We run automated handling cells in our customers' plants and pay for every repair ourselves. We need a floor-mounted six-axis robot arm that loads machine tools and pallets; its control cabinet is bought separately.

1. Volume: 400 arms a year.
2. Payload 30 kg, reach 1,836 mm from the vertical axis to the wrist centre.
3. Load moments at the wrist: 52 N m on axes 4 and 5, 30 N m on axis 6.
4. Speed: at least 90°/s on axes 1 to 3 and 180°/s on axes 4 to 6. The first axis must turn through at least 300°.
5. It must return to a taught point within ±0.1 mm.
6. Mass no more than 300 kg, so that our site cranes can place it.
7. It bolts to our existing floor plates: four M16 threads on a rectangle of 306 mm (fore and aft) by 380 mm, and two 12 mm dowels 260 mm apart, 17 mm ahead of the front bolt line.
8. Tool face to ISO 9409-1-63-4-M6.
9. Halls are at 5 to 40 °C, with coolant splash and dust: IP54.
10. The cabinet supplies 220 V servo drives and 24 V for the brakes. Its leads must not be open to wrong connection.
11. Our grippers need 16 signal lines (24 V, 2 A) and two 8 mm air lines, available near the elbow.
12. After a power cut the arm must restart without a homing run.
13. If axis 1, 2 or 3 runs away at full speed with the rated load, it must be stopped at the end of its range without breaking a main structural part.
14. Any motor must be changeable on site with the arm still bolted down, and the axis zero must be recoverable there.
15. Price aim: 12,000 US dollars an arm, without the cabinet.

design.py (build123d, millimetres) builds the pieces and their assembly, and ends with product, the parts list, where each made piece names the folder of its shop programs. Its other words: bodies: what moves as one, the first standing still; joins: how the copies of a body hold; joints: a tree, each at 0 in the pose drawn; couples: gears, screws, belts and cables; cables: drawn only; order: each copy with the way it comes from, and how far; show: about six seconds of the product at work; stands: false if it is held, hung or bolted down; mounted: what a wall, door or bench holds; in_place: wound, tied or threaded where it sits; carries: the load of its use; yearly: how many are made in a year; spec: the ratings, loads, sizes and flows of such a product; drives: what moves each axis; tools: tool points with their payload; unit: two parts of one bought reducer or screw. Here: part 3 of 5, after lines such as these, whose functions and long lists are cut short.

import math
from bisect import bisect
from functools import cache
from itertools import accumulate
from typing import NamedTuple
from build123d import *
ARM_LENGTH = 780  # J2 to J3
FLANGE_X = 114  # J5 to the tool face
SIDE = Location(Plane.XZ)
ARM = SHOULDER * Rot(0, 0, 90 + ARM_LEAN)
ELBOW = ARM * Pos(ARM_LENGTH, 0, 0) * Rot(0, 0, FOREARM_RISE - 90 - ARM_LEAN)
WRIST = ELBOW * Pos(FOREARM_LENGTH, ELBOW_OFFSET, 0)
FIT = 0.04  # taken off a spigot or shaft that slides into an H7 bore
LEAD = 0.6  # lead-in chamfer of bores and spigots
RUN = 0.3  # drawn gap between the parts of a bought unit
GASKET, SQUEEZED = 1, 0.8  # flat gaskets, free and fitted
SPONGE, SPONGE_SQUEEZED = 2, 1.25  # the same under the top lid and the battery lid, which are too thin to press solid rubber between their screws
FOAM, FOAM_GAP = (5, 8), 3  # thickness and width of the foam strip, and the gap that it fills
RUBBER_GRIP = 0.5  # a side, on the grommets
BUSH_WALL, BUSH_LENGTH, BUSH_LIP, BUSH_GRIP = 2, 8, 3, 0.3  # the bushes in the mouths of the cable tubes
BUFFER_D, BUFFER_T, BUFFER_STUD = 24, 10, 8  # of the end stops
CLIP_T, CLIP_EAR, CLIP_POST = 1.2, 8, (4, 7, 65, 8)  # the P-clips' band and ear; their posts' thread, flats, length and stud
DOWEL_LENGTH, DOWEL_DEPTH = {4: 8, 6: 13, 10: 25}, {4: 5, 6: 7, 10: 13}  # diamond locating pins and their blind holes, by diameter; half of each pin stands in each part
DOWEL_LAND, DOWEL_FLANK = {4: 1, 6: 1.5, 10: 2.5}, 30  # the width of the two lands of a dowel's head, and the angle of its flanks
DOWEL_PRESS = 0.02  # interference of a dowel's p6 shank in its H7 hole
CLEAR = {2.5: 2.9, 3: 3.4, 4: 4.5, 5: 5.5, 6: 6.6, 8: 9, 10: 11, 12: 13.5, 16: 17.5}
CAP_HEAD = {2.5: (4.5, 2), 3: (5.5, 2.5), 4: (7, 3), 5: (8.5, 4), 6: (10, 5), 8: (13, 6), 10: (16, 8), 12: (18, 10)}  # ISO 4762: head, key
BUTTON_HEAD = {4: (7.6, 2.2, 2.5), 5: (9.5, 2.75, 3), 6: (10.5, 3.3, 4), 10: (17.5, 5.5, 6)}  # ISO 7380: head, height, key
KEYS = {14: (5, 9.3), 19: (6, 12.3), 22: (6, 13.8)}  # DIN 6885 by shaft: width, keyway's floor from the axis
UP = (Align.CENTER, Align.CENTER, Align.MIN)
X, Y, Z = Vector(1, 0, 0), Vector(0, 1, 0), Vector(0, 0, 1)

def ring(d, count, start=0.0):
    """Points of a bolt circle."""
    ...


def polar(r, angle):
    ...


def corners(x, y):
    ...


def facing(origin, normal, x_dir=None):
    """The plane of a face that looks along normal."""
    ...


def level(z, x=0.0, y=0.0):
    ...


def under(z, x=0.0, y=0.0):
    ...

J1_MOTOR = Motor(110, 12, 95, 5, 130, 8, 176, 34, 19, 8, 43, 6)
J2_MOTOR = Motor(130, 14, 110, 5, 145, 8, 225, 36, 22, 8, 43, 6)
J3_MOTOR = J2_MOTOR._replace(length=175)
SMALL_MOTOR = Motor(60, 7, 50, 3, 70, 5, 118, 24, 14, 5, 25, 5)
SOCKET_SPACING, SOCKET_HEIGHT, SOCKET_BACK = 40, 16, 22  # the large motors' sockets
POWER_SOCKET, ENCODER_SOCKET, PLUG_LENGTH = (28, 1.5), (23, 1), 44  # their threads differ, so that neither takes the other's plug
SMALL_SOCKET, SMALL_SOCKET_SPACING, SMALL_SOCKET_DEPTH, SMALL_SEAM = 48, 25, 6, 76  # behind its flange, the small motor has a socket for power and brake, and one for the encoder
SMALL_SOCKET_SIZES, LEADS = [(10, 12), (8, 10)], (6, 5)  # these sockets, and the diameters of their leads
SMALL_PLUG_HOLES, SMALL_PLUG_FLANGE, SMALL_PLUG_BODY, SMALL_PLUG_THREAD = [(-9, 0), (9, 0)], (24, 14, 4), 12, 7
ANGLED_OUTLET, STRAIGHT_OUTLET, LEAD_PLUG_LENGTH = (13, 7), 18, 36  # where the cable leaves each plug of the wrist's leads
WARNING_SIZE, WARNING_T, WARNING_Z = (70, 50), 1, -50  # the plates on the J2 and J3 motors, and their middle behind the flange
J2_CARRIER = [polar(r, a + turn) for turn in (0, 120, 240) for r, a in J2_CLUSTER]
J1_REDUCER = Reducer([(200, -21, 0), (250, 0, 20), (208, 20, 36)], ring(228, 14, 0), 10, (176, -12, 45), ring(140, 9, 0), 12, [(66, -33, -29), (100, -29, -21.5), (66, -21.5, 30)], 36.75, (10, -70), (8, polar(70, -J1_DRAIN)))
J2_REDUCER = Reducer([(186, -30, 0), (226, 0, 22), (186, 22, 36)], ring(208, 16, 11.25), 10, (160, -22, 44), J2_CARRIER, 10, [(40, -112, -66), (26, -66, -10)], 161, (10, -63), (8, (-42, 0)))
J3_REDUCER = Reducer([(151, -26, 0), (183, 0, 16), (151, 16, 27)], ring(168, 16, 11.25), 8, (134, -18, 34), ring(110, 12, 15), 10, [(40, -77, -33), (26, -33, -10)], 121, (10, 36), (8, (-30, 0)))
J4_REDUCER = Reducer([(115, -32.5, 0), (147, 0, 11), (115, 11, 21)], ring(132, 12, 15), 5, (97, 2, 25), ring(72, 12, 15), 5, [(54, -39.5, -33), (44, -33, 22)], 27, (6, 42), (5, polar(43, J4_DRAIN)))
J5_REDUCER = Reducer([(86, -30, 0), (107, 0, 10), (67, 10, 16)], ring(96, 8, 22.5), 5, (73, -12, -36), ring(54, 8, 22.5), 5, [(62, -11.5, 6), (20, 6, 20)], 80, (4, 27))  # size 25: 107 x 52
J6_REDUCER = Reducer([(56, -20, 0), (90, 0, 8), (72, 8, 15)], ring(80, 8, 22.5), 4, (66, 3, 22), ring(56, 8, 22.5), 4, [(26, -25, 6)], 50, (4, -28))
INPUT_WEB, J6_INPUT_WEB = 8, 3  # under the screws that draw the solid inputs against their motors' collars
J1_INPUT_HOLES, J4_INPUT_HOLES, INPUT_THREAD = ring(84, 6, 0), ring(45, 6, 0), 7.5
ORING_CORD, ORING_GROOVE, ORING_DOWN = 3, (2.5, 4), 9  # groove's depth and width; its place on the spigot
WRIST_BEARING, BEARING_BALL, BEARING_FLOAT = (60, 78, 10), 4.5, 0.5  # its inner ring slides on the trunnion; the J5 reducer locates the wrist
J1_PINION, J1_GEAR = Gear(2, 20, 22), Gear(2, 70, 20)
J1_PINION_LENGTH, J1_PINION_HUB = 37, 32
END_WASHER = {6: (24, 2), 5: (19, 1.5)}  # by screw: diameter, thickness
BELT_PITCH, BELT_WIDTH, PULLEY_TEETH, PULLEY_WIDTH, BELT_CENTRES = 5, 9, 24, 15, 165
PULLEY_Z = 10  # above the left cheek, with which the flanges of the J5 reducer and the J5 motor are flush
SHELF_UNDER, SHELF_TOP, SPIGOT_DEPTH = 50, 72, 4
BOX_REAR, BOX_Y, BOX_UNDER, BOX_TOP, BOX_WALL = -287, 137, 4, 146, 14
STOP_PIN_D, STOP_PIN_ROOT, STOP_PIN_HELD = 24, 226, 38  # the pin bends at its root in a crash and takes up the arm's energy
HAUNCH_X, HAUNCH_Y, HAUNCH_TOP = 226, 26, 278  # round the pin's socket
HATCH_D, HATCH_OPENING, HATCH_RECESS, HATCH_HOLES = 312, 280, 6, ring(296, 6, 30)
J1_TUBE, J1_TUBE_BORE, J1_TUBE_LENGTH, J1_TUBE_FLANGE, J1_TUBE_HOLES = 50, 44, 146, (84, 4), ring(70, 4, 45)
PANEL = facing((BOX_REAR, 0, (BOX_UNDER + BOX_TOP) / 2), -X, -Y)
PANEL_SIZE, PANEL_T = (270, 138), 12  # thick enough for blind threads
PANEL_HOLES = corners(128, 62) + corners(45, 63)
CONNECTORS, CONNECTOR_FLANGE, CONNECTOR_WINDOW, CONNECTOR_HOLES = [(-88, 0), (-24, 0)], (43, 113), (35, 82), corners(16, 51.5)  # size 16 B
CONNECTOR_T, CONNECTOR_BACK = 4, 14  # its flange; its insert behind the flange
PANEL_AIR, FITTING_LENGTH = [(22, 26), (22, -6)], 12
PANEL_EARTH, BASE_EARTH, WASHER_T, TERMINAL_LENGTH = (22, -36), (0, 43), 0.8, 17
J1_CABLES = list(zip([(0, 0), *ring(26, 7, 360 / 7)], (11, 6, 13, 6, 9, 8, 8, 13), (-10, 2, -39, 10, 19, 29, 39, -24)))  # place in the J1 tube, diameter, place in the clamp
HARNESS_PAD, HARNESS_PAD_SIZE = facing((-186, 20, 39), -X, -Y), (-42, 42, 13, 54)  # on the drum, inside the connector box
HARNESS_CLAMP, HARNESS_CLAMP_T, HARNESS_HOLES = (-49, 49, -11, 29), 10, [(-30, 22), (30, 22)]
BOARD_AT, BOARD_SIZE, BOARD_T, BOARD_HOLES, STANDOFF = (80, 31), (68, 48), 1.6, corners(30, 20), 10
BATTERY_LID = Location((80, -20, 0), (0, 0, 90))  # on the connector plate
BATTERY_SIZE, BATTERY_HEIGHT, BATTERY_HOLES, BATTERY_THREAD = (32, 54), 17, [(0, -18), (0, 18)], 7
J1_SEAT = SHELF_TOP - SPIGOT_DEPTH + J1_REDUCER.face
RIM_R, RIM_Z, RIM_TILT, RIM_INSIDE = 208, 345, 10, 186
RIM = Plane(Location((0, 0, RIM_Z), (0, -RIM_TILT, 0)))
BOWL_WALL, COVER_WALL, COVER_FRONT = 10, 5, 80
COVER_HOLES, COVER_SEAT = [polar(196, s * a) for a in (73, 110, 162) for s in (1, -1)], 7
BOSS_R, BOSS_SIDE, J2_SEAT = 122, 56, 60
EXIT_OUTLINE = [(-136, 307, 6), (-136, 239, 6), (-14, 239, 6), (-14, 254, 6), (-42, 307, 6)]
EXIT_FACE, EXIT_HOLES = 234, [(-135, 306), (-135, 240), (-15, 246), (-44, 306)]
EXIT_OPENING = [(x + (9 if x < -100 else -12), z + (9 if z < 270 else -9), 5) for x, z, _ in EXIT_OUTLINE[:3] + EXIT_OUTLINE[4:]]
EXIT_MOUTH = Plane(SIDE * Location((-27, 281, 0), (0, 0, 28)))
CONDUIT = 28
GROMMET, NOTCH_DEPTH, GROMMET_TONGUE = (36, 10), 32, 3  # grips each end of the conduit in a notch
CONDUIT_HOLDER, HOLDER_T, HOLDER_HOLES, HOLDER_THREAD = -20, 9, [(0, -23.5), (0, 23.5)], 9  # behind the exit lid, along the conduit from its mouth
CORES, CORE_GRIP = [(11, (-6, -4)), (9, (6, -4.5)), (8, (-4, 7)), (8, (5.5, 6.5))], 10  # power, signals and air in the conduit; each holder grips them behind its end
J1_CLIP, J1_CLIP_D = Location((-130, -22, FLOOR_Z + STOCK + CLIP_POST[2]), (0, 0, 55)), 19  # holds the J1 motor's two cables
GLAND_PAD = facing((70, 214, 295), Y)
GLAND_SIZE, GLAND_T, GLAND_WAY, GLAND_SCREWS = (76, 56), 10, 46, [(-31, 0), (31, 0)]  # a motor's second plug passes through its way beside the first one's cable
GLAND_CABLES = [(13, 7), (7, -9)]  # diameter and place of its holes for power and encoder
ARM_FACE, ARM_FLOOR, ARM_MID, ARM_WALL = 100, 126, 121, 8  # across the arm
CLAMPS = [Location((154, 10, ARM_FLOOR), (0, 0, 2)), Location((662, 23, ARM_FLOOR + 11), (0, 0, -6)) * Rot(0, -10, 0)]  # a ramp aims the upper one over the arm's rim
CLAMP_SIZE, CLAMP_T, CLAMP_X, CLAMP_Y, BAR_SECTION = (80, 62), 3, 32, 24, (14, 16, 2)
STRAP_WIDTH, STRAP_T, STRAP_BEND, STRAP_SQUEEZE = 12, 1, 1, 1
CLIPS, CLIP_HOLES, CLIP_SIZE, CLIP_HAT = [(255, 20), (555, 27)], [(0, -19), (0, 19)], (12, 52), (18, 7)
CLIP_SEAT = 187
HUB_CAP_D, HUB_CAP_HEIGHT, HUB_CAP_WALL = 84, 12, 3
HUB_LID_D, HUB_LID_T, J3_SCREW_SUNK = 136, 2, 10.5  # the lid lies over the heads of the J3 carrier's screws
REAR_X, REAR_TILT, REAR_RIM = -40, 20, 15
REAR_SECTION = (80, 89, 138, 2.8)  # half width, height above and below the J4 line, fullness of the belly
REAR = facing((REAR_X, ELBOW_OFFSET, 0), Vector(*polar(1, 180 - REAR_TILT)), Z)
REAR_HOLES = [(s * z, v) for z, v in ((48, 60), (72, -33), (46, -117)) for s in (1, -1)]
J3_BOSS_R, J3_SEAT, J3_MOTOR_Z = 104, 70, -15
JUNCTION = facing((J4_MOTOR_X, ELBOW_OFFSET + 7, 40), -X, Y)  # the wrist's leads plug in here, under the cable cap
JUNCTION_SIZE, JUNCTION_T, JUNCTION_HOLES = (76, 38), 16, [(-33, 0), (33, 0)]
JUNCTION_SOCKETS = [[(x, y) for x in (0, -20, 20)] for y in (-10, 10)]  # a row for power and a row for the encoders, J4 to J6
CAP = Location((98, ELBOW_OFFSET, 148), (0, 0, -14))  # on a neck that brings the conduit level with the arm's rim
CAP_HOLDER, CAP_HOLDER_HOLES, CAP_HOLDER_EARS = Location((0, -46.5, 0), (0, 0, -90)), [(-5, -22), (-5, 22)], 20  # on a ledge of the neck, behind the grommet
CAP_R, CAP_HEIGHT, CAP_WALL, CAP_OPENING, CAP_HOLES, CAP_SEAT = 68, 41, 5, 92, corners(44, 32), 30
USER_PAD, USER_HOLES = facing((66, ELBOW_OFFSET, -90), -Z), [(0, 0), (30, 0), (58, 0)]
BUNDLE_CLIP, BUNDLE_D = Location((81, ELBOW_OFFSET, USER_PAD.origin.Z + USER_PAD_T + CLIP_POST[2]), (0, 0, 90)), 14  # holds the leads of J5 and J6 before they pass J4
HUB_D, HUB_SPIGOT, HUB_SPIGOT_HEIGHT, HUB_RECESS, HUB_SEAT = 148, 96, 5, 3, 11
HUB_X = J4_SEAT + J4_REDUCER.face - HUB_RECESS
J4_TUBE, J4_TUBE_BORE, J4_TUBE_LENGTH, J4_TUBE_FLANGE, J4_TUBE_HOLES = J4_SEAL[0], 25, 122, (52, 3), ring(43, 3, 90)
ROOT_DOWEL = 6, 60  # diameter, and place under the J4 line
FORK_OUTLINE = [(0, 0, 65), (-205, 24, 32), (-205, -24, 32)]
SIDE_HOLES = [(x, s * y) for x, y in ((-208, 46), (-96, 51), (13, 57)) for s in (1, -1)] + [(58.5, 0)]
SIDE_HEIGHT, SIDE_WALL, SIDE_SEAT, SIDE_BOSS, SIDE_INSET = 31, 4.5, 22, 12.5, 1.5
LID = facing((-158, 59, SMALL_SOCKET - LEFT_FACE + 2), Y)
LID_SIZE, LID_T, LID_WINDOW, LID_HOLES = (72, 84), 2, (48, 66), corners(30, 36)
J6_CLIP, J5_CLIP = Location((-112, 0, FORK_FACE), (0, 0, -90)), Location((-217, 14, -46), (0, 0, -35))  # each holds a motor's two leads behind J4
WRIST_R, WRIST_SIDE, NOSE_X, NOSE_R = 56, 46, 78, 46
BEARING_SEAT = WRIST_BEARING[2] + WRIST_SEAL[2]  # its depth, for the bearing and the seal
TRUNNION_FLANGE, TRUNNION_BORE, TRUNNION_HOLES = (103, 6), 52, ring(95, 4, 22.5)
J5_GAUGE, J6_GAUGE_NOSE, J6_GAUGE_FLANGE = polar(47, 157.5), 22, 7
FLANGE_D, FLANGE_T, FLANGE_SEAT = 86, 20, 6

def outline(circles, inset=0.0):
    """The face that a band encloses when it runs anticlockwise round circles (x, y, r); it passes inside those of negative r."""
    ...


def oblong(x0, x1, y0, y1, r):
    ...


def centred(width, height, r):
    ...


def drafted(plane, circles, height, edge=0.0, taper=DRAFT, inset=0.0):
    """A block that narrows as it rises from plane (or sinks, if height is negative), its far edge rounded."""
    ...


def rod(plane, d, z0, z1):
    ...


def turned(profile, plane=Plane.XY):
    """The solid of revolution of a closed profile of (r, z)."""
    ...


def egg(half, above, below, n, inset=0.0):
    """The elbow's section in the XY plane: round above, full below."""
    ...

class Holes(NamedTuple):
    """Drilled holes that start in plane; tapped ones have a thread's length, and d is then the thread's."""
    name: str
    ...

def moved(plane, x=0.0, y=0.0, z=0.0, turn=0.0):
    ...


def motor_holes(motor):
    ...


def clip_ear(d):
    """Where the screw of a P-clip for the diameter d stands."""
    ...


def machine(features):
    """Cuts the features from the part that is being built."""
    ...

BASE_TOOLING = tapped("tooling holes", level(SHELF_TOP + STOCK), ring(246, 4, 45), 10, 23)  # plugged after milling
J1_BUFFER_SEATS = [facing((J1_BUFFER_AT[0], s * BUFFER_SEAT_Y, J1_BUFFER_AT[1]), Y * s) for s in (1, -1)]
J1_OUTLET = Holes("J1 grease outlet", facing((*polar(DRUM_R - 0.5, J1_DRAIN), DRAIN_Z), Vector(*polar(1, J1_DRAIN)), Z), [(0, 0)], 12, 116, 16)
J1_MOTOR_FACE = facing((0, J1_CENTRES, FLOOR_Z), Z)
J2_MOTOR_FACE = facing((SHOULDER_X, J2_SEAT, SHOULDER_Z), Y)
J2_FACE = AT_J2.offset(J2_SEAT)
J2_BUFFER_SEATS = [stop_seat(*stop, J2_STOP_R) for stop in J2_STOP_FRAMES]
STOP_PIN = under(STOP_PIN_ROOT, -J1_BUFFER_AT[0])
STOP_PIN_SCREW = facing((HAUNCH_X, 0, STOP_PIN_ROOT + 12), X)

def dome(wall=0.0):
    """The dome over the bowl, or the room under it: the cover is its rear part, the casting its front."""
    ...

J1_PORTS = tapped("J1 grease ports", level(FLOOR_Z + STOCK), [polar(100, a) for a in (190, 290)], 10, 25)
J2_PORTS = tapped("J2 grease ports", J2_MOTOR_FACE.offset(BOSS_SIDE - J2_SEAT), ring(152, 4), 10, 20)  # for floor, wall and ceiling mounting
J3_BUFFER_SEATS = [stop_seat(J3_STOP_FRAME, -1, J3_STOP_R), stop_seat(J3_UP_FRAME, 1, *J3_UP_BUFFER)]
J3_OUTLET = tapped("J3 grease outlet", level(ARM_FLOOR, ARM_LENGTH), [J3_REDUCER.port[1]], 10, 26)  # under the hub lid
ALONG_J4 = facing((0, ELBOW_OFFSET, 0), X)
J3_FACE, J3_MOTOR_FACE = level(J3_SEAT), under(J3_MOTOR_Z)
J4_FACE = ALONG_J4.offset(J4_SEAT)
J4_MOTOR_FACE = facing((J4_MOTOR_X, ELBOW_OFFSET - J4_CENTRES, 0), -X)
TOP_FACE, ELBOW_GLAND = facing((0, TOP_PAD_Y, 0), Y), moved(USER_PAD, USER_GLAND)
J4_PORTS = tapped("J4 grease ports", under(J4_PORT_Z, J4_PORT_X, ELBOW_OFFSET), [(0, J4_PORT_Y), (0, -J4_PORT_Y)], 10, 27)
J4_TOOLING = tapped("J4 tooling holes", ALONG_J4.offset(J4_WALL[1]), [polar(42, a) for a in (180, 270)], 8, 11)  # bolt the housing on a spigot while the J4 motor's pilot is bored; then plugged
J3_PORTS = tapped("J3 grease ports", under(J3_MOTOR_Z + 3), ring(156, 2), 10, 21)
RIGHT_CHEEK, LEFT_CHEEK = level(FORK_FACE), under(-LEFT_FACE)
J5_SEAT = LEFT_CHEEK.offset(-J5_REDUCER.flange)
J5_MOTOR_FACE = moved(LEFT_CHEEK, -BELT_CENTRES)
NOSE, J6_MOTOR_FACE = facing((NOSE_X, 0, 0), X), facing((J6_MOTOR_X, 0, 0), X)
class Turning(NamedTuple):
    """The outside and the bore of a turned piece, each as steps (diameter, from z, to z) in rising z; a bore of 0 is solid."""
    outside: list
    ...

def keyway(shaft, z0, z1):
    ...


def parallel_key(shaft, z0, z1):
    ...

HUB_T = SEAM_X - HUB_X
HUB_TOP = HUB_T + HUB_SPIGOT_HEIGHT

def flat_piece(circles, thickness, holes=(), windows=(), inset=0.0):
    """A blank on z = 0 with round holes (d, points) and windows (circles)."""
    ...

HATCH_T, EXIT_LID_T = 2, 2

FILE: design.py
def gasket(rim, hollow, points, screw, thickness=GASKET):
    """A flat gasket between rim and hollow, with an eye at each screw."""
    with BuildPart() as piece:
        extrude(rim, thickness, Z)
        with BuildSketch() as window:
            add(hollow)
            with Locations(*points):
                Circle(CLEAR[screw] / 2 + 4, mode=Mode.SUBTRACT)
        extrude(window.sketch, thickness, mode=Mode.SUBTRACT)
        with Locations(*points):
            Hole(CLEAR[screw] / 2)
    return piece.part


def make_side_gasket():
    return gasket(outline(FORK_OUTLINE, SIDE_INSET), outline(FORK_OUTLINE, SIDE_INSET + SIDE_WALL + 1), SIDE_HOLES, 4)


def make_lid_gasket():
    """Of soft closed-cell sponge."""
    return gasket(outline(centred(*LID_SIZE, 5)), outline(centred(*LID_WINDOW, 10), 0.5), LID_HOLES, 4, SPONGE)


def make_panel_gasket():
    return gasket(outline(centred(*PANEL_SIZE, 5)), outline(centred(2 * (BOX_Y - BOX_WALL), BOX_TOP - BOX_UNDER - 2 * BOX_WALL, 6)), PANEL_HOLES, 5)


def disc(d):
    return Face(Wire.make_circle(d / 2))


def make_hatch_gasket():
    return gasket(disc(HATCH_D - 2), disc(HATCH_OPENING + 1), HATCH_HOLES, 5)


def make_cover_gasket():
    """Open at the front, where the foam strip takes over."""
    return gasket(disc(2 * RIM_R - 1), disc(2 * RIM_INSIDE + 4).fuse(outline(oblong(COVER_FRONT - FOAM_GAP, 300, -300, 300, 5))), COVER_HOLES, 5)


def make_exit_gasket():
    return gasket(outline(EXIT_OUTLINE), outline(EXIT_OPENING, 1), EXIT_HOLES, 5)


def make_cap_gasket():
    """Open where the conduit's grommet and its holder stand."""
    holder = oblong(-CAP_HOLDER_HOLES[1][1] - 7, CAP_HOLDER_HOLES[1][1] + 7, CAP_HOLDER.position.Y - HOLDER_T / 2 - 1, 0, 5)
    return gasket(disc(2 * CAP_R - 1), disc(CAP_OPENING + 2).fuse(outline(oblong(-GROMMET[0] / 2, GROMMET[0] / 2, -100, 0, 5)), outline(holder)), CAP_HOLES, 5)


def make_rear_gasket():
    return gasket(Face(egg(*REAR_SECTION, 1)), Face(egg(*REAR_SECTION, REAR_RIM)), REAR_HOLES, 5)


def bent_strip(half, thickness, width, holes, hole):
    """A strip along Y with round ends, bent to a centre line that is the same on both sides: (y, z, bend radius) from one end to the middle."""
    line = [*half, *[(-y, z, r) for y, z, r in half[::-1]]]
    with BuildPart() as strip:
        with BuildSketch(Plane.YZ) as profile:
            with BuildLine() as centre:
                Polyline(*[p[:2] for p in line])
                for y, z, r in line[1:-1]:
                    fillet(centre.vertices().sort_by_distance((y, z))[0], r)
            trace(line_width=thickness)
        extrude(profile.sketch, width / 2, both=True)
        with BuildSketch() as plan:
            SlotOverall(2 * half[0][0], width, 90)
        extrude(plan.sketch, half[-1][1] + thickness, mode=Mode.INTERSECT)
        with Locations(*holes):
            Hole(hole / 2)
    return strip.part


STRAP_HALF = CLAMP_SIZE[1] / 2
STRAP_RISE = CONDUIT / 2 - STRAP_SQUEEZE  # to the middle of the bow


def make_clamp_strap():
    """Holds the conduit down on the clamp plate."""
    r, t, b = CONDUIT / 2, STRAP_T, STRAP_BEND
    with BuildPart() as strap:
        with BuildSketch(Plane.YZ) as profile:
            with BuildLine():
                Polyline((r + t + b, t), (STRAP_HALF, t), (STRAP_HALF, 0), (r + t + b, 0))
                RadiusArc((r + t + b, 0), (r, t + b), t + b)
                Line((r, t + b), (r, STRAP_RISE))
                RadiusArc((r, STRAP_RISE), (0, STRAP_RISE + r), -r)
                Line((0, STRAP_RISE + r), (0, STRAP_RISE + r + t))
                RadiusArc((0, STRAP_RISE + r + t), (r + t, STRAP_RISE), r + t)
                Line((r + t, STRAP_RISE), (r + t, t + b))
                RadiusArc((r + t, t + b), (r + t + b, t), -b)
            make_face()
        extrude(profile.sketch, STRAP_WIDTH / 2, both=True)
        mirror(about=Plane.XZ)
        with Locations((0, CLAMP_Y), (0, -CLAMP_Y)):
            Hole(CLEAR[6] / 2)
    return strap.part


def make_accessory_clip():
    """A saddle for the user's cable ties."""
    t, half, (width, height) = STRAP_T, CLIP_SIZE[1] / 2, CLIP_HAT
    line = [(half, t / 2, 0), (width / 2 - t / 2, t / 2, STRAP_BEND + t / 2), (width / 2 - t / 2, height - t / 2, STRAP_BEND + t / 2)]
    return bent_strip(line, t, CLIP_SIZE[0], CLIP_HOLES, CLEAR[5])


BAR_DRILLING = [Holes("screw holes", level(BAR_SECTION[1]), [(CLAMP_X, 0), (-CLAMP_X, 0)], CLEAR[6], BAR_SECTION[1] + 1)]


def make_clamp_bar():
    """Presses the straps' feet down and guides the conduit at its side."""
    width, height, r = BAR_SECTION
    with BuildPart() as bar:
        with BuildSketch(Plane.YZ) as profile:
            with Locations((0, height / 2)):
                RectangleRounded(width, height, r)
        extrude(profile.sketch, CLAMP_SIZE[0] / 2, both=True)
        machine(BAR_DRILLING)
    return bar.part


def make_battery_board():
    """Shares the backup cell among the six encoders."""
    return flat_piece(centred(*BOARD_SIZE, 2), BOARD_T, [(3.2, BOARD_HOLES)])


# ================================================================ bought pieces
def stack(steps, more=0.0):
    return [rod(Plane.XY, d + 2 * more, z0 - more, z1 + more) for d, z0, z1 in steps]


def socket_planes(motor):
    """The mouths of a motor's sockets, on its +X side: power, then encoder."""
    if motor is SMALL_MOTOR:
        return [facing((motor.flange / 2, 0, s * SMALL_SOCKET_SPACING / 2 - SMALL_SOCKET), X) for s in (1, -1)]
    return [facing((motor.flange / 2 + SOCKET_HEIGHT, s * SOCKET_SPACING / 2, motor.cap + SOCKET_BACK - motor.length), X) for s in (-1, 1)]


def rotor_steps(motor):
    return [(motor.flange * 0.45, motor.cap + 20 - motor.length, -20), (motor.shaft + 6, -20, motor.collar)]


def make_motor(motor):
    half, rear = motor.flange / 2, motor.cap - motor.length
    with BuildPart() as case:
        with BuildSketch() as flange:
            Rectangle(motor.flange, motor.flange)
            Circle(motor.circle / 2 + motor.screw, mode=Mode.INTERSECT)
        extrude(flange.sketch, rear)
        with Locations(*[(x, y, -motor.plate) for x, y in motor_holes(motor)]):  # the corners are relieved for the screws
            Cylinder(CAP_HEAD[motor.screw][0] / 2 + 2, motor.length, align=(Align.CENTER, Align.CENTER, Align.MAX), mode=Mode.SUBTRACT)
        with Locations(*motor_holes(motor)):
            Hole(CLEAR[motor.screw] / 2)
        add(turned([(0, 0), (motor.pilot / 2 - FIT / 2, 0), (motor.pilot / 2 - FIT / 2, motor.pilot_height - LEAD), (motor.pilot / 2 - LEAD, motor.pilot_height), (0, motor.pilot_height)]))
        cap = min(half - 2, 38)
        add(turned([(0, rear), (cap, rear), (cap, 3 - motor.length), (cap - 3, -motor.length), (0, -motor.length)]))
        with BuildSketch(Plane.XY.offset(-SMALL_SEAM if motor is SMALL_MOTOR else rear + 2 * SOCKET_BACK)) as seam:  # joint of the brake's housing
            Rectangle(motor.flange + 2, motor.flange + 2)
            Rectangle(motor.flange - 1.5, motor.flange - 1.5, mode=Mode.SUBTRACT)
        extrude(seam.sketch, 1, mode=Mode.SUBTRACT)
        for mouth, (d, _), size in zip(socket_planes(motor), (POWER_SOCKET, ENCODER_SOCKET), SMALL_SOCKET_SIZES):
            if motor is SMALL_MOTOR:
                add(drafted(mouth, centred(*size, 2), -SMALL_SOCKET_DEPTH - RUN, taper=0), mode=Mode.SUBTRACT)
                add([rod(moved(mouth, *p), 2.5, -SMALL_PLUG_THREAD, 0) for p in SMALL_PLUG_HOLES], mode=Mode.SUBTRACT)
            else:
                add([rod(mouth, d, -SOCKET_HEIGHT, 0), drafted(mouth.offset(-SOCKET_HEIGHT - 1), centred(d + 5, d + 5, 3), 4, taper=0)])
        add(stack(rotor_steps(motor), RUN), mode=Mode.SUBTRACT)
    return case.part


def make_rotor(motor):
    with BuildPart() as rotor:
        add(stack(rotor_steps(motor)))
        r = motor.shaft / 2 - FIT / 4
        add(turned([(0, motor.collar), (r, motor.collar), (r, motor.tip - LEAD), (r - LEAD, motor.tip), (0, motor.tip)]))
        add(parallel_key(motor.shaft, motor.collar + 3, motor.tip - 2))
        add(rod(Plane.XY, motor.end_screw, motor.tip - 2.5 * motor.end_screw, motor.tip), mode=Mode.SUBTRACT)
    return rotor.part


def groove_d(reducer):
    return reducer.spigot - 2 * ORING_GROOVE[0]


def make_reducer_case(reducer):
    d, inner, face = reducer.output
    way = math.copysign(1, face)
    with BuildPart() as case:
        r, z = reducer.spigot / 2 - FIT / 2, -reducer.depth
        add(turned([(0, z), (r - LEAD, z), (r, z + LEAD), (r, 0), (0, 0)]))
        add(stack(reducer.case[1:]))
        with Locations(*reducer.holes):
            Hole(CLEAR[reducer.screw] / 2)
        groove = (-ORING_DOWN - ORING_GROOVE[1] / 2, -ORING_DOWN + ORING_GROOVE[1] / 2)
        if reducer in CYCLOIDAL:
            add(rod(Plane.XY, reducer.spigot + 2, *groove).cut(rod(Plane.XY, groove_d(reducer), *groove)), mode=Mode.SUBTRACT)
        add(rod(Plane.XY, d + 2 * RUN, inner - way * RUN, face + way), mode=Mode.SUBTRACT)
        add(stack(reducer.input, RUN), mode=Mode.SUBTRACT)
    return case.part


def make_reducer_output(reducer, bore=0.0):
    d, inner, face = reducer.output
    way, r = math.copysign(1, face), d / 2 - FIT / 2
    with BuildPart() as output:
        add(turned([(0, inner), (r, inner), (r, face - way * LEAD), (r - LEAD, face), (0, face)]))
        add(stack(reducer.input, RUN), mode=Mode.SUBTRACT)
        add([rod(level(face, *p), reducer.thread, 0, -way * thread_depth(reducer)) for p in reducer.threads], mode=Mode.SUBTRACT)
        pin, x = reducer.dowel
        add(rod(level(face, x), pin, 0, -way * (DOWEL_LENGTH[pin] / 2 + 0.5)), mode=Mode.SUBTRACT)
        if reducer.port:
            with Locations(reducer.port[1]):
                Hole(reducer.port[0] / 2)
        if bore:
            Hole(bore / 2)
    return output.part


def thread_depth(reducer):
    return 2 * reducer.thread


def make_hollow_input(reducer, bore, z, points, screw):
    """A hollow input shaft with threads in the face at z."""
    with BuildPart() as shaft:
        (d, z0, z1), *rest = reducer.input
        add(stack([(d - FIT, z0, z1), *rest]))
        Hole(bore / 2)
        add([rod(level(z, *p), screw, 0, INPUT_THREAD) for p in points], mode=Mode.SUBTRACT)
    return shaft.part


def input_seat(reducer, motor):
    """The floor of a solid input's bore, just clear of the motor's shaft."""
    return reducer.input[0][1] + motor.tip - motor.collar + 1


def make_input_gear(reducer, motor, web=INPUT_WEB):
    """A cycloidal reducer's input gear, whose teeth aren't drawn, or a wave generator. It is keyed to the motor's shaft and screwed to its end."""
    start, seat, end = reducer.input[0][1], input_seat(reducer, motor), reducer.input[-1][2]
    with BuildPart() as gear:
        add(Turning(reducer.input, [(motor.shaft, start, seat), (CLEAR[motor.end_screw], seat, seat + web), (CAP_HEAD[motor.end_screw][0] + 2, seat + web, end)]).solid())
        add(keyway(motor.shaft, start, seat), mode=Mode.SUBTRACT)
    return gear.part


def make_j5_input():
    r, start = SMALL_MOTOR.shaft / 2 - FIT / 4, J5_REDUCER.input[-1][2]
    end = start + PULLEY_WIDTH
    with BuildPart() as shaft:
        add(stack(J5_REDUCER.input))
        add(turned([(0, start), (r, start), (r, end - LEAD), (r - LEAD, end), (0, end)]))
        add(parallel_key(SMALL_MOTOR.shaft, start + 1, end - 2))
    return shaft.part


def make_j6_input():
    return make_input_gear(J6_REDUCER, SMALL_MOTOR, J6_INPUT_WEB)


PULLEY_R = PULLEY_TEETH * BELT_PITCH / (2 * math.pi)
BELT_LAND, BELT_BACK, BELT_TOOTH = 0.6, 1.2, 1.9  # HTD 5M, land and back from the pitch line, tooth from the land
PULLEY_SCREW = facing((KEYS[SMALL_MOTOR.shaft][1] - 4 * FIT, 0, PULLEY_WIDTH / 2), X)


def make_pulley():
    r = PULLEY_R - BELT_LAND
    with BuildPart() as pulley:
        with BuildSketch() as toothed:
            Circle(r)
            with PolarLocations(r - 0.4, PULLEY_TEETH, 180 / PULLEY_TEETH):
                SlotOverall(3.6, 3.4, mode=Mode.SUBTRACT)
        extrude(toothed.sketch, PULLEY_WIDTH)
        add([rod(Plane.XY, 2 * r + 5, z, z + 1.5) for z in (0, PULLEY_WIDTH - 1.5)])
        Hole(SMALL_MOTOR.shaft / 2)
        add(keyway(SMALL_MOTOR.shaft, 0, PULLEY_WIDTH), mode=Mode.SUBTRACT)
        add(rod(PULLEY_SCREW, 4, -1, r), mode=Mode.SUBTRACT)
    return pulley.part


def make_belt():
    """Round two like pulleys, at the origin and BELT_CENTRES along X."""
    def point(s, h):
        lap = BELT_CENTRES + math.pi * PULLEY_R
        back, s = divmod(s, lap)
        x, y = polar(PULLEY_R + h, 90 - math.degrees(max(s - BELT_CENTRES, 0) / PULLEY_R))
        x += min(s, BELT_CENTRES)
        return (BELT_CENTRES - x, -y) if back else (x, y)

    count = round(2 * BELT_CENTRES / BELT_PITCH) + PULLEY_TEETH
    tooth = [(-1.5, 0), (-0.6, BELT_TOOTH), (0.6, BELT_TOOTH), (1.5, 0)]
    with BuildPart() as belt:
        with BuildSketch() as loop:
            with Locations((BELT_CENTRES / 2, 0)):
                SlotCenterToCenter(BELT_CENTRES, 2 * (PULLEY_R + BELT_BACK))
            Polygon(*[point((k + 0.5) * BELT_PITCH + u, 0.03 - BELT_LAND - h) for k in range(count) for u, h in tooth][::-1], align=None, mode=Mode.SUBTRACT)
        extrude(loop.sketch, BELT_WIDTH / 2, both=True)
    return belt.part


def make_lip_seal(shaft, bore, width):
    """Drawn free: its rim and its lip stand into what they press on. Its open side, +Z, looks toward the grease or water that it holds back."""
    r, o = shaft / 2 - 0.2, bore / 2 + 0.15
    wall, web, lip = (2.5, 2, 1.5) if bore - shaft > 10 else (1.2, 1, 0.7)
    return turned([(o - 0.5, 0), (o, 0.7), (o, width), (o - wall, width), (o - wall, web), (r + wall, web), (r + wall, width - 0.5), (r + lip, width - 0.5), (r, 0.7 * width), (r + lip, web), (r + lip, 0)])


def make_bearing_ring(outer):
    """The balls are drawn as a bead on the inner ring, which runs in the outer ring's groove."""
    bore, outside, width = WRIST_BEARING
    middle = (bore + outside) / 2
    with BuildPart() as race:
        add(Turning([(outside if outer else middle - RUN, 0, width)], [(middle + RUN if outer else bore, 0, width)]).solid())
        with Locations((0, 0, width / 2)):
            Torus(middle / 2, BEARING_BALL / 2 + outer * RUN / 2, mode=Mode.SUBTRACT if outer else Mode.ADD)
    return race.part


def make_oring(reducer):
    return Solid.make_torus(groove_d(reducer) / 2 + ORING_CORD / 2, ORING_CORD / 2)


def hexagon(plane, flats, height):
    return Solid.extrude(Face(Wire.make_polygon([plane.from_local_coords(p) for p in ring(flats / math.cos(math.pi / 6), 6)])), plane.z_dir * height)


@cache
def make_screw(standard, d, length):
    with BuildPart() as screw:
        r = d / 2
        shank = [(0, -length), (r - 0.5, -length), (r, 0.5 - length), (r, 0)]
        if standard == "ISO4762":
            (head, key), high = CAP_HEAD[d], d
            add(turned([*shank, (head / 2, 0), (head / 2, 0.9 * d), (head / 2 - 0.1 * d, d), (0, d)]))
        elif standard == "ISO7380":
            head, high, key = BUTTON_HEAD[d]
            add(turned([*shank, (head / 2, 0), (head / 2, 0.15 * high), (0.38 * head, 0.7 * high), (0.24 * head, high), (0, high)]))
        else:
            high, key = 0, d / 2
            add(turned([*shank, (0, 0)]))
        add(hexagon(level(high), key, -0.55 * (high or d)), mode=Mode.SUBTRACT)
    return screw.part


def make_dowel(d):
    """The round shank stands on z = 0. The diamond head bears on two lands, toward +Y and -Y, and gives way along X."""
    length, end, r, land = DOWEL_LENGTH[d], 0.1 * d, (d - FIT) / 2, DOWEL_LAND[d] / 2
    shank, grip, slope = length / 2 - LEAD, (d + DOWEL_PRESS) / 2, math.tan(math.radians(DOWEL_FLANK))
    waist = land + math.sqrt(r * r - land * land) * slope
    with BuildPart() as dowel:
        add(turned([(0, 0), (grip - end, 0), (grip, end), (grip, shank), (r, shank), (r, length - end), (r - end, length), (0, length)]))
        with BuildSketch(Plane.XY.offset(shank)) as relief:
            Circle(d)
            Polygon((waist, 0), (0, waist / slope), (-waist, 0), (0, -waist / slope), align=None, mode=Mode.SUBTRACT)
        extrude(relief.sketch, length - shank, mode=Mode.SUBTRACT)
    return dowel.part


def make_end_washer(screw):
    d, thickness = END_WASHER[screw]
    return rod(Plane.XY, d, 0, thickness).cut(rod(Plane.XY, screw + 0.4, 0, thickness))


def make_spacer():
    return Turning([(9, 0, HUB_CAP_HEIGHT - HUB_CAP_WALL)], [(5.3, 0, HUB_CAP_HEIGHT - HUB_CAP_WALL)]).solid()


def make_grommet():
    """Stands in its slot; the lid that closes the notch squeezes it on the conduit."""
    with BuildPart() as grommet:
        with BuildSketch(Plane.XY.offset(-GROMMET_TONGUE)) as plan:
            SlotOverall(GROMMET[0] + 2 * RUBBER_GRIP, GROMMET[1])
        extrude(plan.sketch, GROMMET_TONGUE + NOTCH_DEPTH + 2 * RUBBER_GRIP)
        with Locations(facing((0, 0, NOTCH_DEPTH / 2), Y)):
            Hole(CONDUIT / 2)
    return grommet.part

def grip_conduit(middle):
    """Bores the holder that is being built: for the conduit, which runs along X at the height middle, and behind its end for the cores."""
    axis = facing((0, 0, middle), X, Y)
    add(rod(axis, CONDUIT, -HOLDER_T / 2, HOLDER_T), mode=Mode.SUBTRACT)
    add([rod(moved(axis, *p), d, -HOLDER_T - CORE_GRIP, 0) for d, p in CORES], mode=Mode.SUBTRACT)


def make_conduit_holder():
    """Hangs under the exit lid, whose inner face is z = 0, and takes the pull of the conduit and its cores off the grommet."""
    middle = -NOTCH_DEPTH / 2 - SQUEEZED
    with BuildPart() as holder:
        with BuildSketch() as plan:
            SlotCenterToCenter(2 * HOLDER_HOLES[1][1], HOLDER_T, 90)
            Rectangle(HOLDER_T / 2 + CORE_GRIP, CONDUIT + 4, align=(Align.MAX, Align.CENTER))
        extrude(plan.sketch, 2 * middle)
        grip_conduit(middle)
        add([rod(level(0, *p), 4, -HOLDER_THREAD, 0) for p in HOLDER_HOLES], mode=Mode.SUBTRACT)
    return holder.part


def make_cap_holder():
    """Stands on the elbow's neck, under the cable cap, and does the same for the conduit's other end."""
    middle, back = NOTCH_DEPTH / 2, -HOLDER_T / 2 - CORE_GRIP
    with BuildPart() as holder:
        add(drafted(Plane.XY, oblong(back, HOLDER_T / 2, CAP_HOLDER_HOLES[0][1] - 5, CAP_HOLDER_HOLES[1][1] + 5, 4), CAP_HOLDER_EARS, taper=0))
        add(rod(facing((0, 0, middle + 1), X), NOTCH_DEPTH + 1, back, HOLDER_T / 2))
        grip_conduit(middle)
        with Locations(*CAP_HOLDER_HOLES):
            Hole(CLEAR[4] / 2)
    return holder.part


def make_tube_bush(bore):
    """Lines the mouth of a cable tube, which is z = 0, and leaves the cables free to turn."""
    r = bore / 2
    with BuildPart() as bush:
        add(turned([(r - BUSH_WALL, -BUSH_LENGTH), (r - LEAD, -BUSH_LENGTH), (r + BUSH_GRIP, 1 - BUSH_LENGTH), (r + BUSH_GRIP, 0), (r + BUSH_WALL, 0), (r + BUSH_WALL, BUSH_LIP), (r - BUSH_WALL, BUSH_LIP)]))
        fillet(bush.edges().group_by(Axis.Z)[-1].sort_by(SortBy.RADIUS)[0], BUSH_LIP)
    return bush.part


def make_harness_clamp():
    """Grips each cable in the connector box. From here to the turntable's clip, gland and conduit holder, 500 mm or more of it take up the twist of J1."""
    return flat_piece(oblong(*HARNESS_CLAMP, 4), HARNESS_CLAMP_T, [(CLEAR[5], HARNESS_HOLES), *[(d, [(u, 0)]) for _, d, u in J1_CABLES]])


def make_cable_gland():
    """Closes round a motor's two finished cables."""
    with BuildPart() as gland:
        add(drafted(Plane.XY, centred(*GLAND_SIZE, 6), GLAND_T, 2, 0))
        with Locations(*GLAND_SCREWS):
            Hole(CLEAR[5] / 2)
        for d, u in GLAND_CABLES:
            with Locations((u, 0)):
                Hole(d / 2)
    return gland.part


def make_junction():
    with BuildPart() as block:
        add(drafted(Plane.XY, centred(*JUNCTION_SIZE, 3), JUNCTION_T, taper=0))
        with Locations(*JUNCTION_HOLES):
            Hole(CLEAR[4] / 2)
        with Locations(*[(x, y, JUNCTION_T) for row in JUNCTION_SOCKETS for x, y in row]):
            Hole(6, 8)
    return block.part


def make_lead_clip(d):
    """The cables run along Y; the legs point along X."""
    r, ear = d / 2 + CLIP_T, clip_ear(d)
    with BuildPart() as clip:
        with BuildSketch(Plane.XZ) as profile:
            with Locations((0, r)):
                Circle(r)
            Rectangle(ear[0][0] + 5, 2 * CLIP_T, align=(Align.MIN, Align.MIN))
            with Locations((0, r)):
                Circle(d / 2, mode=Mode.SUBTRACT)
        extrude(profile.sketch, 5, both=True)
        with Locations(*ear):
            Hole(CLEAR[4] / 2)
    return clip.part


BRIDGE_HOLES = [(s * (SMALL_SOCKET_SPACING / 2 + SMALL_PLUG_HOLES[1][0]), 0) for s in (-1, 1)]
BRIDGE_TOP = STRAIGHT_OUTLET + 7


def make_plug_bridge():
    """Stands over both plugs of the J6 motor, under their outer screws, and grips their leads; the motor's side is z = 0."""
    flange, half = SMALL_PLUG_FLANGE[2], (SMALL_SOCKET_SPACING + SMALL_PLUG_BODY) / 2 + RUN
    with BuildPart() as bridge:
        add(drafted(level(flange), centred(SMALL_SOCKET_SPACING + SMALL_PLUG_FLANGE[0], SMALL_PLUG_BODY, 3), BRIDGE_TOP - flange, taper=0))
        Box(2 * half, SMALL_PLUG_FLANGE[1], STRAIGHT_OUTLET + 1, align=UP, mode=Mode.SUBTRACT)
        with Locations(*BRIDGE_HOLES):
            Hole(CLEAR[2.5] / 2)
        for d, s in zip(LEADS, (1, -1)):
            with Locations((s * SMALL_SOCKET_SPACING / 2, 0)):
                Hole(d / 2)
    return bridge.part


def make_foam_strip():
    """As it lies on the step in front of the turntable's cover, in the rim's coordinates."""
    with BuildPart() as strip:
        add(dome().cut(dome(FOAM[1])).moved(RIM.location.inverse()))
        with Locations((COVER_FRONT, 0, 0.01)):
            Box(FOAM[0], 2 * RIM_R, 100, align=(Align.MAX, Align.CENTER, Align.MIN), mode=Mode.INTERSECT)
    return strip.part


def make_washer(d):
    """For M4."""
    return rod(Plane.XY, d, 0, WASHER_T).cut(rod(Plane.XY, 4.3, 0, WASHER_T))


def make_sealing_washer(bore, d):
    """Drawn free."""
    return rod(Plane.XY, d, 0, GASKET).cut(rod(Plane.XY, bore, 0, GASKET))


def make_ring_terminal():
    """For M4; the barrel points along -X."""
    with BuildPart() as terminal:
        add(flat_piece([(0, 0, 4), (-9, 0, 2.5)], WASHER_T, [(4.3, [(0, 0)])]))
        add(rod(facing((0, 0, 2.6), -X), 5, 7, TERMINAL_LENGTH))
    return terminal.part


def make_stud_buffer():
    r = BUFFER_D / 2
    return turned([(0, -BUFFER_STUD), (3, -BUFFER_STUD), (3, 0), (r, 0), (r, BUFFER_T - 2), (r - 2, BUFFER_T), (0, BUFFER_T)])


def make_large_plug(socket):
    """A round plug with its coupling nut; the socket's mouth is z = 0."""
    r = socket[0] / 2
    return turned([(r, -9), (r + 2.5, -9), (r + 2.5, 9), (r, 10), (r, PLUG_LENGTH - 10), (r - 4, PLUG_LENGTH), (0, PLUG_LENGTH), (0, 0), (r, 0)])


def make_small_plug(socket, angled):
    """Screwed to a wrist motor, whose side is z = 0. An angled one lets its cable out along Y."""
    (length, width, flange), (outlet, height), r = SMALL_PLUG_FLANGE, ANGLED_OUTLET, SMALL_PLUG_BODY / 2
    with BuildPart() as plug:
        add(drafted(Plane.XY, centred(*socket, 2), -SMALL_SOCKET_DEPTH, taper=0, inset=RUN / 2))
        add(drafted(Plane.XY, centred(length, width, 3), flange, taper=0))
        if angled:
            add([drafted(Plane.XY, centred(2 * r, width, 2), 2 * height, 1, 0), rod(facing((0, 0, height), Y), 10, 0, outlet)])
        else:
            add(turned([(0, 0), (r, 0), (r, STRAIGHT_OUTLET - 4), (r - 1.5, STRAIGHT_OUTLET), (0, STRAIGHT_OUTLET)]))
        with Locations(*SMALL_PLUG_HOLES):
            Hole(CLEAR[2.5] / 2)
    return plug.part


def make_lead_plug():
    return turned([(0, -7), (6, -7), (6, 0), (7.5, 0), (7.5, 12), (6.5, 13), (6.5, LEAD_PLUG_LENGTH - 8), (5, LEAD_PLUG_LENGTH), (0, LEAD_PLUG_LENGTH)])


def make_fitting(flats, height, nose, bore):
    """A socket or air fitting with an M16 x 1.5 thread below z = 0."""
    with BuildPart() as fitting:
        add(turned([(0, -FITTING_LENGTH), (7.5, -FITTING_LENGTH), (8, 0.5 - FITTING_LENGTH), (8, 0), (nose / 2, 0), (nose / 2, height - 3), (nose / 2 - 2, height), (0, height)]))
        add(hexagon(Plane.XY, flats, 5))
        Hole(bore / 2)
    return fitting.part


def make_connector(power):
    """Heavy-duty panel housing of size 16 B with two locking levers. The power insert has pins, the signal insert sockets, so that neither takes the other's lead."""
    width, length = CONNECTOR_WINDOW
    with BuildPart() as housing:
        add(drafted(Plane.XY, centred(*CONNECTOR_FLANGE, 4), CONNECTOR_T, taper=0))
        add(drafted(Plane.XY, centred(width + 6, length + 4, 5), 27, taper=0))
        add(drafted(level(27), centred(width, length - 2, 3), -12, taper=0), mode=Mode.SUBTRACT)
        add(drafted(level(-CONNECTOR_BACK), centred(width - 3, length - 6, 2), CONNECTOR_BACK + (16 if power else 22), taper=0))
        if power:
            add([rod(level(15, 10 * i - 10, 29 - 14 * k), 4, 0, 10) for i in range(3) for k in range(3)])
            add([rod(level(15, 5 * i - 12.5, -11 - 7 * k), 1.6, 0, 8) for i in range(6) for k in range(4)])
        else:
            with Locations(*[(5 * i - 12.5, 6 * k - 33, 22) for i in range(6) for k in range(12)]):
                Hole(1, 6)
        for s in (1, -1):
            with BuildSketch(Plane.YZ) as lever:
                Polygon(*[(s * y, z) for y, z in [(14, 10), (24, 8), (40, 24), (42, 34), (34, 34), (31, 25), (22, 27), (14, 24)]][::s], align=None)
            for side in (1, -1):
                add(Solid.extrude(lever.sketch.face().moved(Pos(side * (width / 2 + 2.5), 0, 0)), X * side * 3))
            add(rod(facing((0, s * 38, 31), X), 6, -width / 2 - 4, width / 2 + 4))
        with Locations(*CONNECTOR_HOLES):
            Hole(CLEAR[4] / 2)
    return housing.part


def make_connector_gasket():
    return flat_piece(centred(*CONNECTOR_FLANGE, 4), GASKET, [(CLEAR[4], CONNECTOR_HOLES)], [centred(*CONNECTOR_WINDOW, 2)])


def make_standoff(d, flats, length, stud):
    with BuildPart() as standoff:
        add([hexagon(Plane.XY, flats, length), rod(Plane.XY, d, -stud, 0)])
        add(rod(Plane.XY, d, length - stud, length), mode=Mode.SUBTRACT)
    return standoff.part


def make_battery_pack():
    with BuildPart() as pack:
        add(drafted(Plane.XY, centred(*BATTERY_SIZE, 3), BATTERY_HEIGHT, 2, 0))
        add([rod(level(0, *p), 3, 0, BATTERY_THREAD) for p in BATTERY_HOLES], mode=Mode.SUBTRACT)
    return pack.part


def make_warning_plate():
    """Says that the forearm must hang in a sling before this motor is removed or its brake is freed."""
    return flat_piece(centred(*WARNING_SIZE, 3), WARNING_T)


CYCLOIDAL = (J1_REDUCER, J2_REDUCER, J3_REDUCER, J4_REDUCER)


# ================================================================ where each piece sits
def at(frame, plane, points=((0, 0),), lift=0.0):
    """Places on a plane of a link, one for each point."""
    return [frame * plane.location * Pos(x, y, lift) for x, y in points]


def on(place, points, z, down=False):
    """Places for screws on a piece: their heads bear at z and look up, or down."""
    return [place * Pos(x, y, z) * Rot(180 * down, 0, 0) for x, y in points]


WORLD, FLIP = Location(), Rot(180, 0, 0)
J1_AT, J2_AT, J3_AT = under(J1_SEAT).location, J2_FACE.location, ELBOW * J3_FACE.location
J4_AT, J5_AT, J6_AT = ELBOW * J4_FACE.location, WRIST * J5_SEAT.location, WRIST * NOSE.location
J1_MOTOR_AT = J1_MOTOR_FACE.location * FLIP * Rot(0, 0, 180)
J2_MOTOR_AT = J2_MOTOR_FACE.location * FLIP * Rot(0, 0, -90)
J3_MOTOR_AT = ELBOW * J3_MOTOR_FACE.location * FLIP * Rot(0, 0, 90)
J4_MOTOR_AT = ELBOW * J4_MOTOR_FACE.location * FLIP
MOTOR_PLATE_AT = WRIST * J5_MOTOR_FACE.location
J5_MOTOR_AT = MOTOR_PLATE_AT * Rot(0, 0, -90)
J6_MOTOR_AT = WRIST * J6_MOTOR_FACE.location
WARNINGS_AT = [J2_MOTOR_AT * facing((-J2_MOTOR.flange / 2, 0, WARNING_Z), -X).location, J3_MOTOR_AT * facing((0, -J3_MOTOR.flange / 2, WARNING_Z), -Y, Z).location]  # on top of J2's, on the front of J3's
J1_GEAR_AT = J1_AT * Pos(0, 0, J1_REDUCER.input[1][1]) * FLIP
J4_GEAR_AT = J4_AT * Pos(0, 0, J4_REDUCER.input[0][1] + HUB_RECESS) * FLIP
J1_PINION_AT, J4_PINION_AT = J1_MOTOR_AT * Pos(0, 0, J1_MOTOR.collar), J4_MOTOR_AT * Pos(0, 0, SMALL_MOTOR.collar)
J2_INPUT_AT, J3_INPUT_AT = J2_AT * Rot(0, 0, -90), J3_AT * Rot(0, 0, 90)
J2_OUTPUT_AT, J3_OUTPUT_AT = ARM * Pos(0, 0, J2_SEAT), ARM * Pos(ARM_LENGTH, 0, J3_SEAT)
J5_INPUT_AT = J5_AT * Rot(0, 0, -90)
PULLEYS_AT = [J5_INPUT_AT * Pos(0, 0, J5_REDUCER.flange + PULLEY_Z), J5_MOTOR_AT * Pos(0, 0, PULLEY_Z)]
HUB_AT = ELBOW * ALONG_J4.offset(HUB_X).location
J4_TUBE_AT = HUB_AT * Pos(0, 0, HUB_TOP) * FLIP
TRUNNION_AT, BEARING_AT = WRIST * RIGHT_CHEEK.location * FLIP, WRIST * Pos(0, 0, WRIST_SIDE - BEARING_SEAT)
FLANGE_AT = WRIST * facing((FLANGE_X - FLANGE_T, 0, 0), X).location
CHEEKS = [WRIST * RIGHT_CHEEK.location, WRIST * LEFT_CHEEK.location]
SIDE_COVERS_AT = [cheek_at * Pos(0, 0, SQUEEZED) for cheek_at in CHEEKS]
PANEL_AT, REAR_AT, LID_AT = PANEL.offset(SQUEEZED).location, ELBOW * REAR.offset(SQUEEZED).location, WRIST * LID.offset(SPONGE_SQUEEZED).location
CONNECTORS_AT, INSERT_BACK = on(PANEL_AT, CONNECTORS, PANEL_T + SQUEEZED), PANEL_T + SQUEEZED - CONNECTOR_BACK
HATCH_AT, COVER_AT, EXIT_AT, CAP_AT = under(HATCH_RECESS - SQUEEZED).location, RIM.offset(SQUEEZED).location, SIDE * Pos(0, 0, EXIT_FACE + SQUEEZED), ELBOW * CAP * Pos(0, 0, SQUEEZED)
UNDER_LID = Pos(0, 0, -(SQUEEZED + GASKET) / 2)  # from a lid to its gasket, which is drawn free
EARTHS_AT = [PANEL_AT * Pos(*PANEL_EARTH) * FLIP, HARNESS_PAD.location * Pos(*BASE_EARTH)]
BOARD_PLACE = PANEL_AT * Pos(*BOARD_AT, -STANDOFF) * FLIP
BATTERY_LID_AT = PANEL_AT * BATTERY_LID * Pos(0, 0, PANEL_T + SPONGE_SQUEEZED)
BATTERY_PLACE = BATTERY_LID_AT * FLIP
HOLDER_AT = EXIT_MOUTH.location * Pos(CONDUIT_HOLDER, 0, EXIT_FACE + SQUEEZED)
HUB_LID_AT = ARM * Pos(ARM_LENGTH, 0, ARM_FLOOR)
HUB_CAP_AT = HUB_LID_AT * Pos(0, 0, HUB_LID_T)
CLAMPS_AT = [ARM * place for place in CLAMPS]
J1_BUFFERS_AT, ARM_BUFFERS_AT = [seat.location for seat in J1_BUFFER_SEATS], [*(seat.location for seat in J2_BUFFER_SEATS), *(ARM * seat.location for seat in J3_BUFFER_SEATS)]
J1_BUSHES_AT = [under(SHELF_UNDER - J1_TUBE_FLANGE[1]).location, level(SHELF_UNDER + J1_TUBE_LENGTH).location]
J4_BUSHES_AT = [J4_TUBE_AT * under(-J4_TUBE_FLANGE[1]).location, J4_TUBE_AT * Pos(0, 0, J4_TUBE_LENGTH)]
JUNCTION_AT, CAP_HOLDER_AT = ELBOW * JUNCTION.location, ELBOW * CAP * CAP_HOLDER
LEAD_CLIPS_AT, BUNDLE_CLIP_AT = [WRIST * J6_CLIP, WRIST * J5_CLIP], ELBOW * BUNDLE_CLIP
POSTS_AT = [*on(J1_CLIP, clip_ear(J1_CLIP_D), -CLIP_POST[2]), *on(BUNDLE_CLIP_AT, clip_ear(BUNDLE_D), -CLIP_POST[2])]
LEAD_PLUGS_AT = [on(JUNCTION_AT, row, JUNCTION_T) for row in JUNCTION_SOCKETS]
GAUGE_PLUG_AT = TRUNNION_AT * under(-TRUNNION_FLANGE[1] - SQUEEZED).location * Pos(*J5_GAUGE)
USER_PLACES = at(ELBOW, USER_PAD, USER_HOLES)
GLANDS_AT = [GLAND_PAD.location, ELBOW * ELBOW_GLAND.location]
AIR_AT = on(PANEL_AT, PANEL_AIR, PANEL_T) + USER_PLACES[1:]
POWER_PLUGS_AT, ENCODER_PLUGS_AT = ([place * socket_planes(motor)[k].location for place, motor in ((J1_MOTOR_AT, J1_MOTOR), (J2_MOTOR_AT, J2_MOTOR), (J3_MOTOR_AT, J3_MOTOR))] for k in (0, 1))
SMALL_PLUGS_AT = [[place * socket.location for place in (J4_MOTOR_AT, J5_MOTOR_AT, J6_MOTOR_AT)] for socket in socket_planes(SMALL_MOTOR)]  # power, then encoder
BRIDGE_AT = SMALL_PLUGS_AT[0][2] * Pos(-SMALL_SOCKET_SPACING / 2, 0)


def flange_screws(place, reducer):
    return on(place, reducer.holes, reducer.flange)


def motor_screws(place, motor):
    return on(place, motor_holes(motor), -motor.plate, True)


def gear_screw(place, reducer, motor, web=INPUT_WEB):
    return on(place, [(0, 0)], input_seat(reducer, motor) + web)


def dowel_place(place, reducer):
    d, x = reducer.dowel
    return place * Pos(x, 0, reducer.face - DOWEL_LENGTH[d] / 2)


# Each diamond head gives way toward its joint's axis: the spigot alone centres the link, and the dowel only clocks it. J1's shank stands in the base.
ARM_DOWELS_AT = [dowel_place(J1_AT, J1_REDUCER) * under(DOWEL_LENGTH[J1_REDUCER.dowel[0]]).location, dowel_place(J2_OUTPUT_AT, J2_REDUCER), dowel_place(J3_OUTPUT_AT, J3_REDUCER)]
FOREARM_DOWELS_AT = [dowel_place(J4_AT, J4_REDUCER), HUB_AT * Location((0, ROOT_DOWEL[1], HUB_T - DOWEL_LENGTH[ROOT_DOWEL[0]] / 2), (0, 0, 90))]
WRIST_DOWELS_AT = [dowel_place(J5_AT, J5_REDUCER), dowel_place(J6_AT, J6_REDUCER)]
CAP_SCREW, BUTTON, GRUB = "ISO4762", "ISO7380", "ISO4026"
# The screws through the reducers' cases and into their outputs are of class 12.9, an M10 drawn up to 38 kN; the others are 8.8.
# Every screw is set with threadlocker, and every plug and fitting with thread sealant; the machined joint faces that have no gasket or O-ring
# get liquid sealant. None of these is drawn
SCREWS = {  # standard, thread, length, body, places
    "J1 carrier screw": (CAP_SCREW, 12, 40, "base", at(WORLD, under(SHELF_UNDER), J1_REDUCER.threads)),
    "J1 tube screw": (CAP_SCREW, 5, 12, "base", at(WORLD, under(SHELF_UNDER), J1_TUBE_HOLES, J1_TUBE_FLANGE[1])),
    "Hatch screw": (BUTTON, 5, 10, "base", on(HATCH_AT, HATCH_HOLES, HATCH_T)),
    "Tooling hole plug": (GRUB, 10, 10, "base", at(WORLD, BASE_TOOLING.plane, BASE_TOOLING.points, -1)),
    "J1 outlet plug": (GRUB, 12, 12, "base", at(WORLD, J1_OUTLET.plane, lift=-1)),
    "Panel screw": (CAP_SCREW, 5, 20, "base", on(PANEL_AT, PANEL_HOLES, PANEL_T)),
    "Connector screw": (CAP_SCREW, 4, 10, "base", [p for c in CONNECTORS_AT for p in on(c, CONNECTOR_HOLES, CONNECTOR_T)]),
    "Earth screw": (CAP_SCREW, 4, 8, "base", [p * Pos(0, 0, 2 * WASHER_T) for p in EARTHS_AT]),
    "Board screw": (CAP_SCREW, 3, 6, "base", on(BOARD_PLACE, BOARD_HOLES, BOARD_T)),
    "Battery screw": (CAP_SCREW, 3, 8, "base", on(BATTERY_LID_AT, BATTERY_HOLES, LID_T + SQUEEZED)),
    "Battery lid screw": (BUTTON, 4, 8, "base", on(BATTERY_LID_AT, LID_HOLES, LID_T)),
    "Harness clamp screw": (CAP_SCREW, 5, 20, "base", at(WORLD, HARNESS_PAD, HARNESS_HOLES, HARNESS_CLAMP_T)),
    "J1 case screw": (CAP_SCREW, 10, 40, "turntable", flange_screws(J1_AT, J1_REDUCER)),
    "J1 gear screw": (CAP_SCREW, 6, 20, "J1 input", on(J1_GEAR_AT, J1_INPUT_HOLES, J1_GEAR.width - 7)),
    "J1 pinion screw": (BUTTON, 6, 16, "J1 rotor", on(J1_PINION_AT, [(0, 0)], J1_PINION_LENGTH + END_WASHER[6][1])),
    "J1 motor screw": (CAP_SCREW, 8, 20, "turntable", motor_screws(J1_MOTOR_AT, J1_MOTOR)),
    "Cover screw": (CAP_SCREW, 5, 16, "turntable", on(COVER_AT, COVER_HOLES, COVER_SEAT)),
    "Exit lid screw": (BUTTON, 5, 10, "turntable", on(EXIT_AT, EXIT_HOLES, EXIT_LID_T)),
    "Holder screw": (BUTTON, 4, 10, "turntable", on(HOLDER_AT, HOLDER_HOLES, EXIT_LID_T)),
    "J2 gland screw": (CAP_SCREW, 5, 20, "turntable", on(GLANDS_AT[0], GLAND_SCREWS, GLAND_T)),
    "Stop pin screw": (GRUB, 6, 10, "turntable", at(WORLD, STOP_PIN_SCREW, lift=10 + STOP_PIN.origin.X + (STOP_PIN_D - FIT) / 2 - HAUNCH_X)),
    "J1 clip screw": (CAP_SCREW, 4, 8, "turntable", on(J1_CLIP, clip_ear(J1_CLIP_D), 2 * CLIP_T)),
    "J1 port plug": (GRUB, 10, 10, "turntable", at(WORLD, J1_PORTS.plane, J1_PORTS.points, -1)),
    "J2 port plug": (GRUB, 10, 10, "turntable", at(WORLD, J2_PORTS.plane, J2_PORTS.points, -1)),
    "J2 case screw": (CAP_SCREW, 10, 40, "turntable", flange_screws(J2_AT, J2_REDUCER)),
    "J2 motor screw": (CAP_SCREW, 8, 30, "turntable", motor_screws(J2_MOTOR_AT, J2_MOTOR)),
    "J2 gear screw": (CAP_SCREW, 6, 20, "J2 rotor", gear_screw(J2_INPUT_AT, J2_REDUCER, J2_MOTOR)),
    "J2 carrier screw": (CAP_SCREW, 10, 40, "lower arm", on(ARM, J2_CARRIER, ARM_FLOOR)),
    "J2 grease plug": (BUTTON, 10, 12, "lower arm", on(ARM, [J2_REDUCER.port[1]], ARM_FLOOR)),
    "J3 outlet plug": (GRUB, 10, 10, "lower arm", at(ARM, J3_OUTLET.plane, J3_OUTLET.points, -1)),
    "J3 carrier screw": (CAP_SCREW, 10, 30, "lower arm", on(HUB_LID_AT, J3_REDUCER.threads, -J3_SCREW_SUNK)),
    "Hub cap screw": (BUTTON, 5, 25, "lower arm", on(HUB_CAP_AT, [(0, 0)], HUB_CAP_HEIGHT)),
    "Clamp screw": (CAP_SCREW, 6, 30, "lower arm", [p for c in CLAMPS_AT for p in on(c, corners(CLAMP_X, CLAMP_Y), CLAMP_T + STRAP_T + BAR_SECTION[1])]),
    "Clip screw": (CAP_SCREW, 5, 10, "lower arm", [p for x, y in CLIPS for p in on(ARM * Pos(x, y), CLIP_HOLES, CLIP_SEAT + STRAP_T)]),
    "J3 port plug": (GRUB, 10, 10, "elbow", at(ELBOW, J3_PORTS.plane, J3_PORTS.points, -1)),
    "J3 case screw": (CAP_SCREW, 8, 30, "elbow", flange_screws(J3_AT, J3_REDUCER)),
    "J3 motor screw": (CAP_SCREW, 8, 30, "elbow", motor_screws(J3_MOTOR_AT, J3_MOTOR)),
    "J3 gear screw": (CAP_SCREW, 6, 20, "J3 rotor", gear_screw(J3_INPUT_AT, J3_REDUCER, J3_MOTOR)),
    "J3 gland screw": (CAP_SCREW, 5, 20, "elbow", on(GLANDS_AT[1], GLAND_SCREWS, GLAND_T)),
    "J4 port plug": (GRUB, 10, 10, "elbow", at(ELBOW, J4_PORTS.plane, J4_PORTS.points, -1)),

    "J4 tooling plug": (GRUB, 8, 8, "elbow", at(ELBOW, J4_TOOLING.plane, J4_TOOLING.points)),
